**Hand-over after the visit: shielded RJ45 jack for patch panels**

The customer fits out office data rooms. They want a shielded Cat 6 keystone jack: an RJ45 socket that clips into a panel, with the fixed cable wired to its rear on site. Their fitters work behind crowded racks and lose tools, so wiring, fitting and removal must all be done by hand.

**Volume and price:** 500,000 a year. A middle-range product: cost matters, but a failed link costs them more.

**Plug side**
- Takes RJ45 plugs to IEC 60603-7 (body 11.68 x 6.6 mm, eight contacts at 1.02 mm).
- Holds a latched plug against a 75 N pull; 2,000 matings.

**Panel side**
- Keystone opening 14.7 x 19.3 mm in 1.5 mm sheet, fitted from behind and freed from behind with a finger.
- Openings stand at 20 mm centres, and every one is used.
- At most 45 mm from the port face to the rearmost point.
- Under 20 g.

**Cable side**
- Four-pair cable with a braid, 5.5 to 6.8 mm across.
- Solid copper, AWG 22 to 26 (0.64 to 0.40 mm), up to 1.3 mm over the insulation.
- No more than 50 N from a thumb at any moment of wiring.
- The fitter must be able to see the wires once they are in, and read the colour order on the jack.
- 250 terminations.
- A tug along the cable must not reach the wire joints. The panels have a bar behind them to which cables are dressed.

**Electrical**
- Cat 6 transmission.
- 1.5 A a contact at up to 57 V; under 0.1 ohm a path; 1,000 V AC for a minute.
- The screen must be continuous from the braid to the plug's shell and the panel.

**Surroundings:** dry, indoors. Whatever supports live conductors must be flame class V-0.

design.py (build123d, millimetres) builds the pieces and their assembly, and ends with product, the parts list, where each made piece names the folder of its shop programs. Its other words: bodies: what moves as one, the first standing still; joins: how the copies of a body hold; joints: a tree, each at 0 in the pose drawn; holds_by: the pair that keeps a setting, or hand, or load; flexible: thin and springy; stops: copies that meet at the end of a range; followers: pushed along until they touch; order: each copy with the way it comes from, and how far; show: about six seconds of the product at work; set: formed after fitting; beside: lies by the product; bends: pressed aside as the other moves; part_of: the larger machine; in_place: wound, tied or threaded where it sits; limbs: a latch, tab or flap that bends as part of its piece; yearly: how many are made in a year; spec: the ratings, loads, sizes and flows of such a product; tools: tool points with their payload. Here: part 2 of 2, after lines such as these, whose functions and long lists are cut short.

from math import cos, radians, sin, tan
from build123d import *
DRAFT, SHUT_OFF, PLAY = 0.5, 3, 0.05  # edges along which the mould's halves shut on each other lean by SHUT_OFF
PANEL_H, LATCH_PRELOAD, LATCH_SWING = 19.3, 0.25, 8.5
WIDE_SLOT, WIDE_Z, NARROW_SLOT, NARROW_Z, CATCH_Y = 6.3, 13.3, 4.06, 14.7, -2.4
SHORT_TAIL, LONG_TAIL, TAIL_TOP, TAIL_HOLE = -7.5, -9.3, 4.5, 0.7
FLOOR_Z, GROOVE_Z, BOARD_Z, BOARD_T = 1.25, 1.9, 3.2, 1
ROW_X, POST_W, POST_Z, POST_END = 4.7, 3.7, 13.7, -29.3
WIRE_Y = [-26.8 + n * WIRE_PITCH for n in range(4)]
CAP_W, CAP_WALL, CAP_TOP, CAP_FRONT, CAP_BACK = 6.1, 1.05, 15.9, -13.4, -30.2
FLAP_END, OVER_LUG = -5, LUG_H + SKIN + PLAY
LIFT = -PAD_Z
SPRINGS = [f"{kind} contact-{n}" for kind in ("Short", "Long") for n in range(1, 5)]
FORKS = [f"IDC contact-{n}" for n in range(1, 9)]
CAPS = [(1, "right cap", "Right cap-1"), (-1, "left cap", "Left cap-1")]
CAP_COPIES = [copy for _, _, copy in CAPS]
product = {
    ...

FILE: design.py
    "order": [
        {"group": "board", "steps": [
            {"put": ["Board-1"]},
            {"put": FORKS, "from": [0, 0, 1], "travel": 10}]},  # stitched in, then wave-soldered from below
        {"group": "insert", "steps": [
            {"put": ["Carrier-1"]},
            {"put": SPRINGS, "from": [0, 0, 1], "travel": 10},
            # under the springs and down over their tails, which a laser then solders from the rear
            {"put": ["@board"], "path": [[0, 0, TAIL_TOP - BOARD_Z + PLAY], [0, -4.5, 1.5], [0, 0, 10]]},
            {"put": ["IDC block-1"], "from": [0, 0, 1], "travel": 15}]},
        {"put": ["Housing-1"]},
        {"put": ["@insert"], "from": [0, -1, 0], "travel": 20},
        {"put": ["Base shield-1"], "from": [0, -1, 0], "travel": 30},
        {"put": ["Front shield-1"], "path": [[0, 0, OVER_LUG], [0, 15, 0]]},
        {"put": CAP_COPIES, "from": [0, 0, 1], "travel": 12},  # shut, so that the stubs pass the cheeks' free lower edges
        {"put": ["Label-1"], "from": [0, -1, 0], "travel": 30},
        {"put": ["Cable tie-1"], "in_place": "threaded"},
        {"put": ["Rear cover-1"], "from": [0, 0, 1], "travel": 20},
    ],

    "show": [
        {"move": {"right cap": 170}, "seconds": 1.1},
        {"move": {"left cap": 170}, "seconds": 1.1},
        {"move": {"right cap": 0}, "seconds": 1.1},
        {"move": {"left cap": 0}, "seconds": 1.1},
        {"move": {"panel latch": LATCH_SWING}, "seconds": 0.5},
        {"move": {"panel latch": 0}, "seconds": 0.5},
    ],
    "beside": ["Rear cover-1"],  # once the wires are in, it is pushed on from above to COVER_SEAT
    "part_of": "patch panel",
    "spec": {
        "mates": [["Housing-1", "RJ45 jack"], ["Front shield-1", "keystone jack"]],
        # the jack is first tipped off its lug, as every keystone is; with the cover on
        "swap": {"pull": [0, -1, 0], "grip": "Base shield-1", "release": "panel latch", "tools": False},
        "amps": {"Short contact-1": 1.5, "Long contact-1": 1.5, "IDC contact-1": 1.5},
        "grams": 12,
        "loads": [
            {"on": "Housing-1", "newtons": 75, "way": [0, 1, 0], "at": [NARROW_SLOT / 2 + 0.5, CATCH_Y, WIDE_Z + 0.5 + LIFT]},
            *[{"on": copy, "newtons": 50, "way": [0, 0, -1], "at": [s * ROW_X, WIRE_Y[-1], CAP_TOP + LIFT]} for s, _, copy in CAPS],
        ],
    },
}
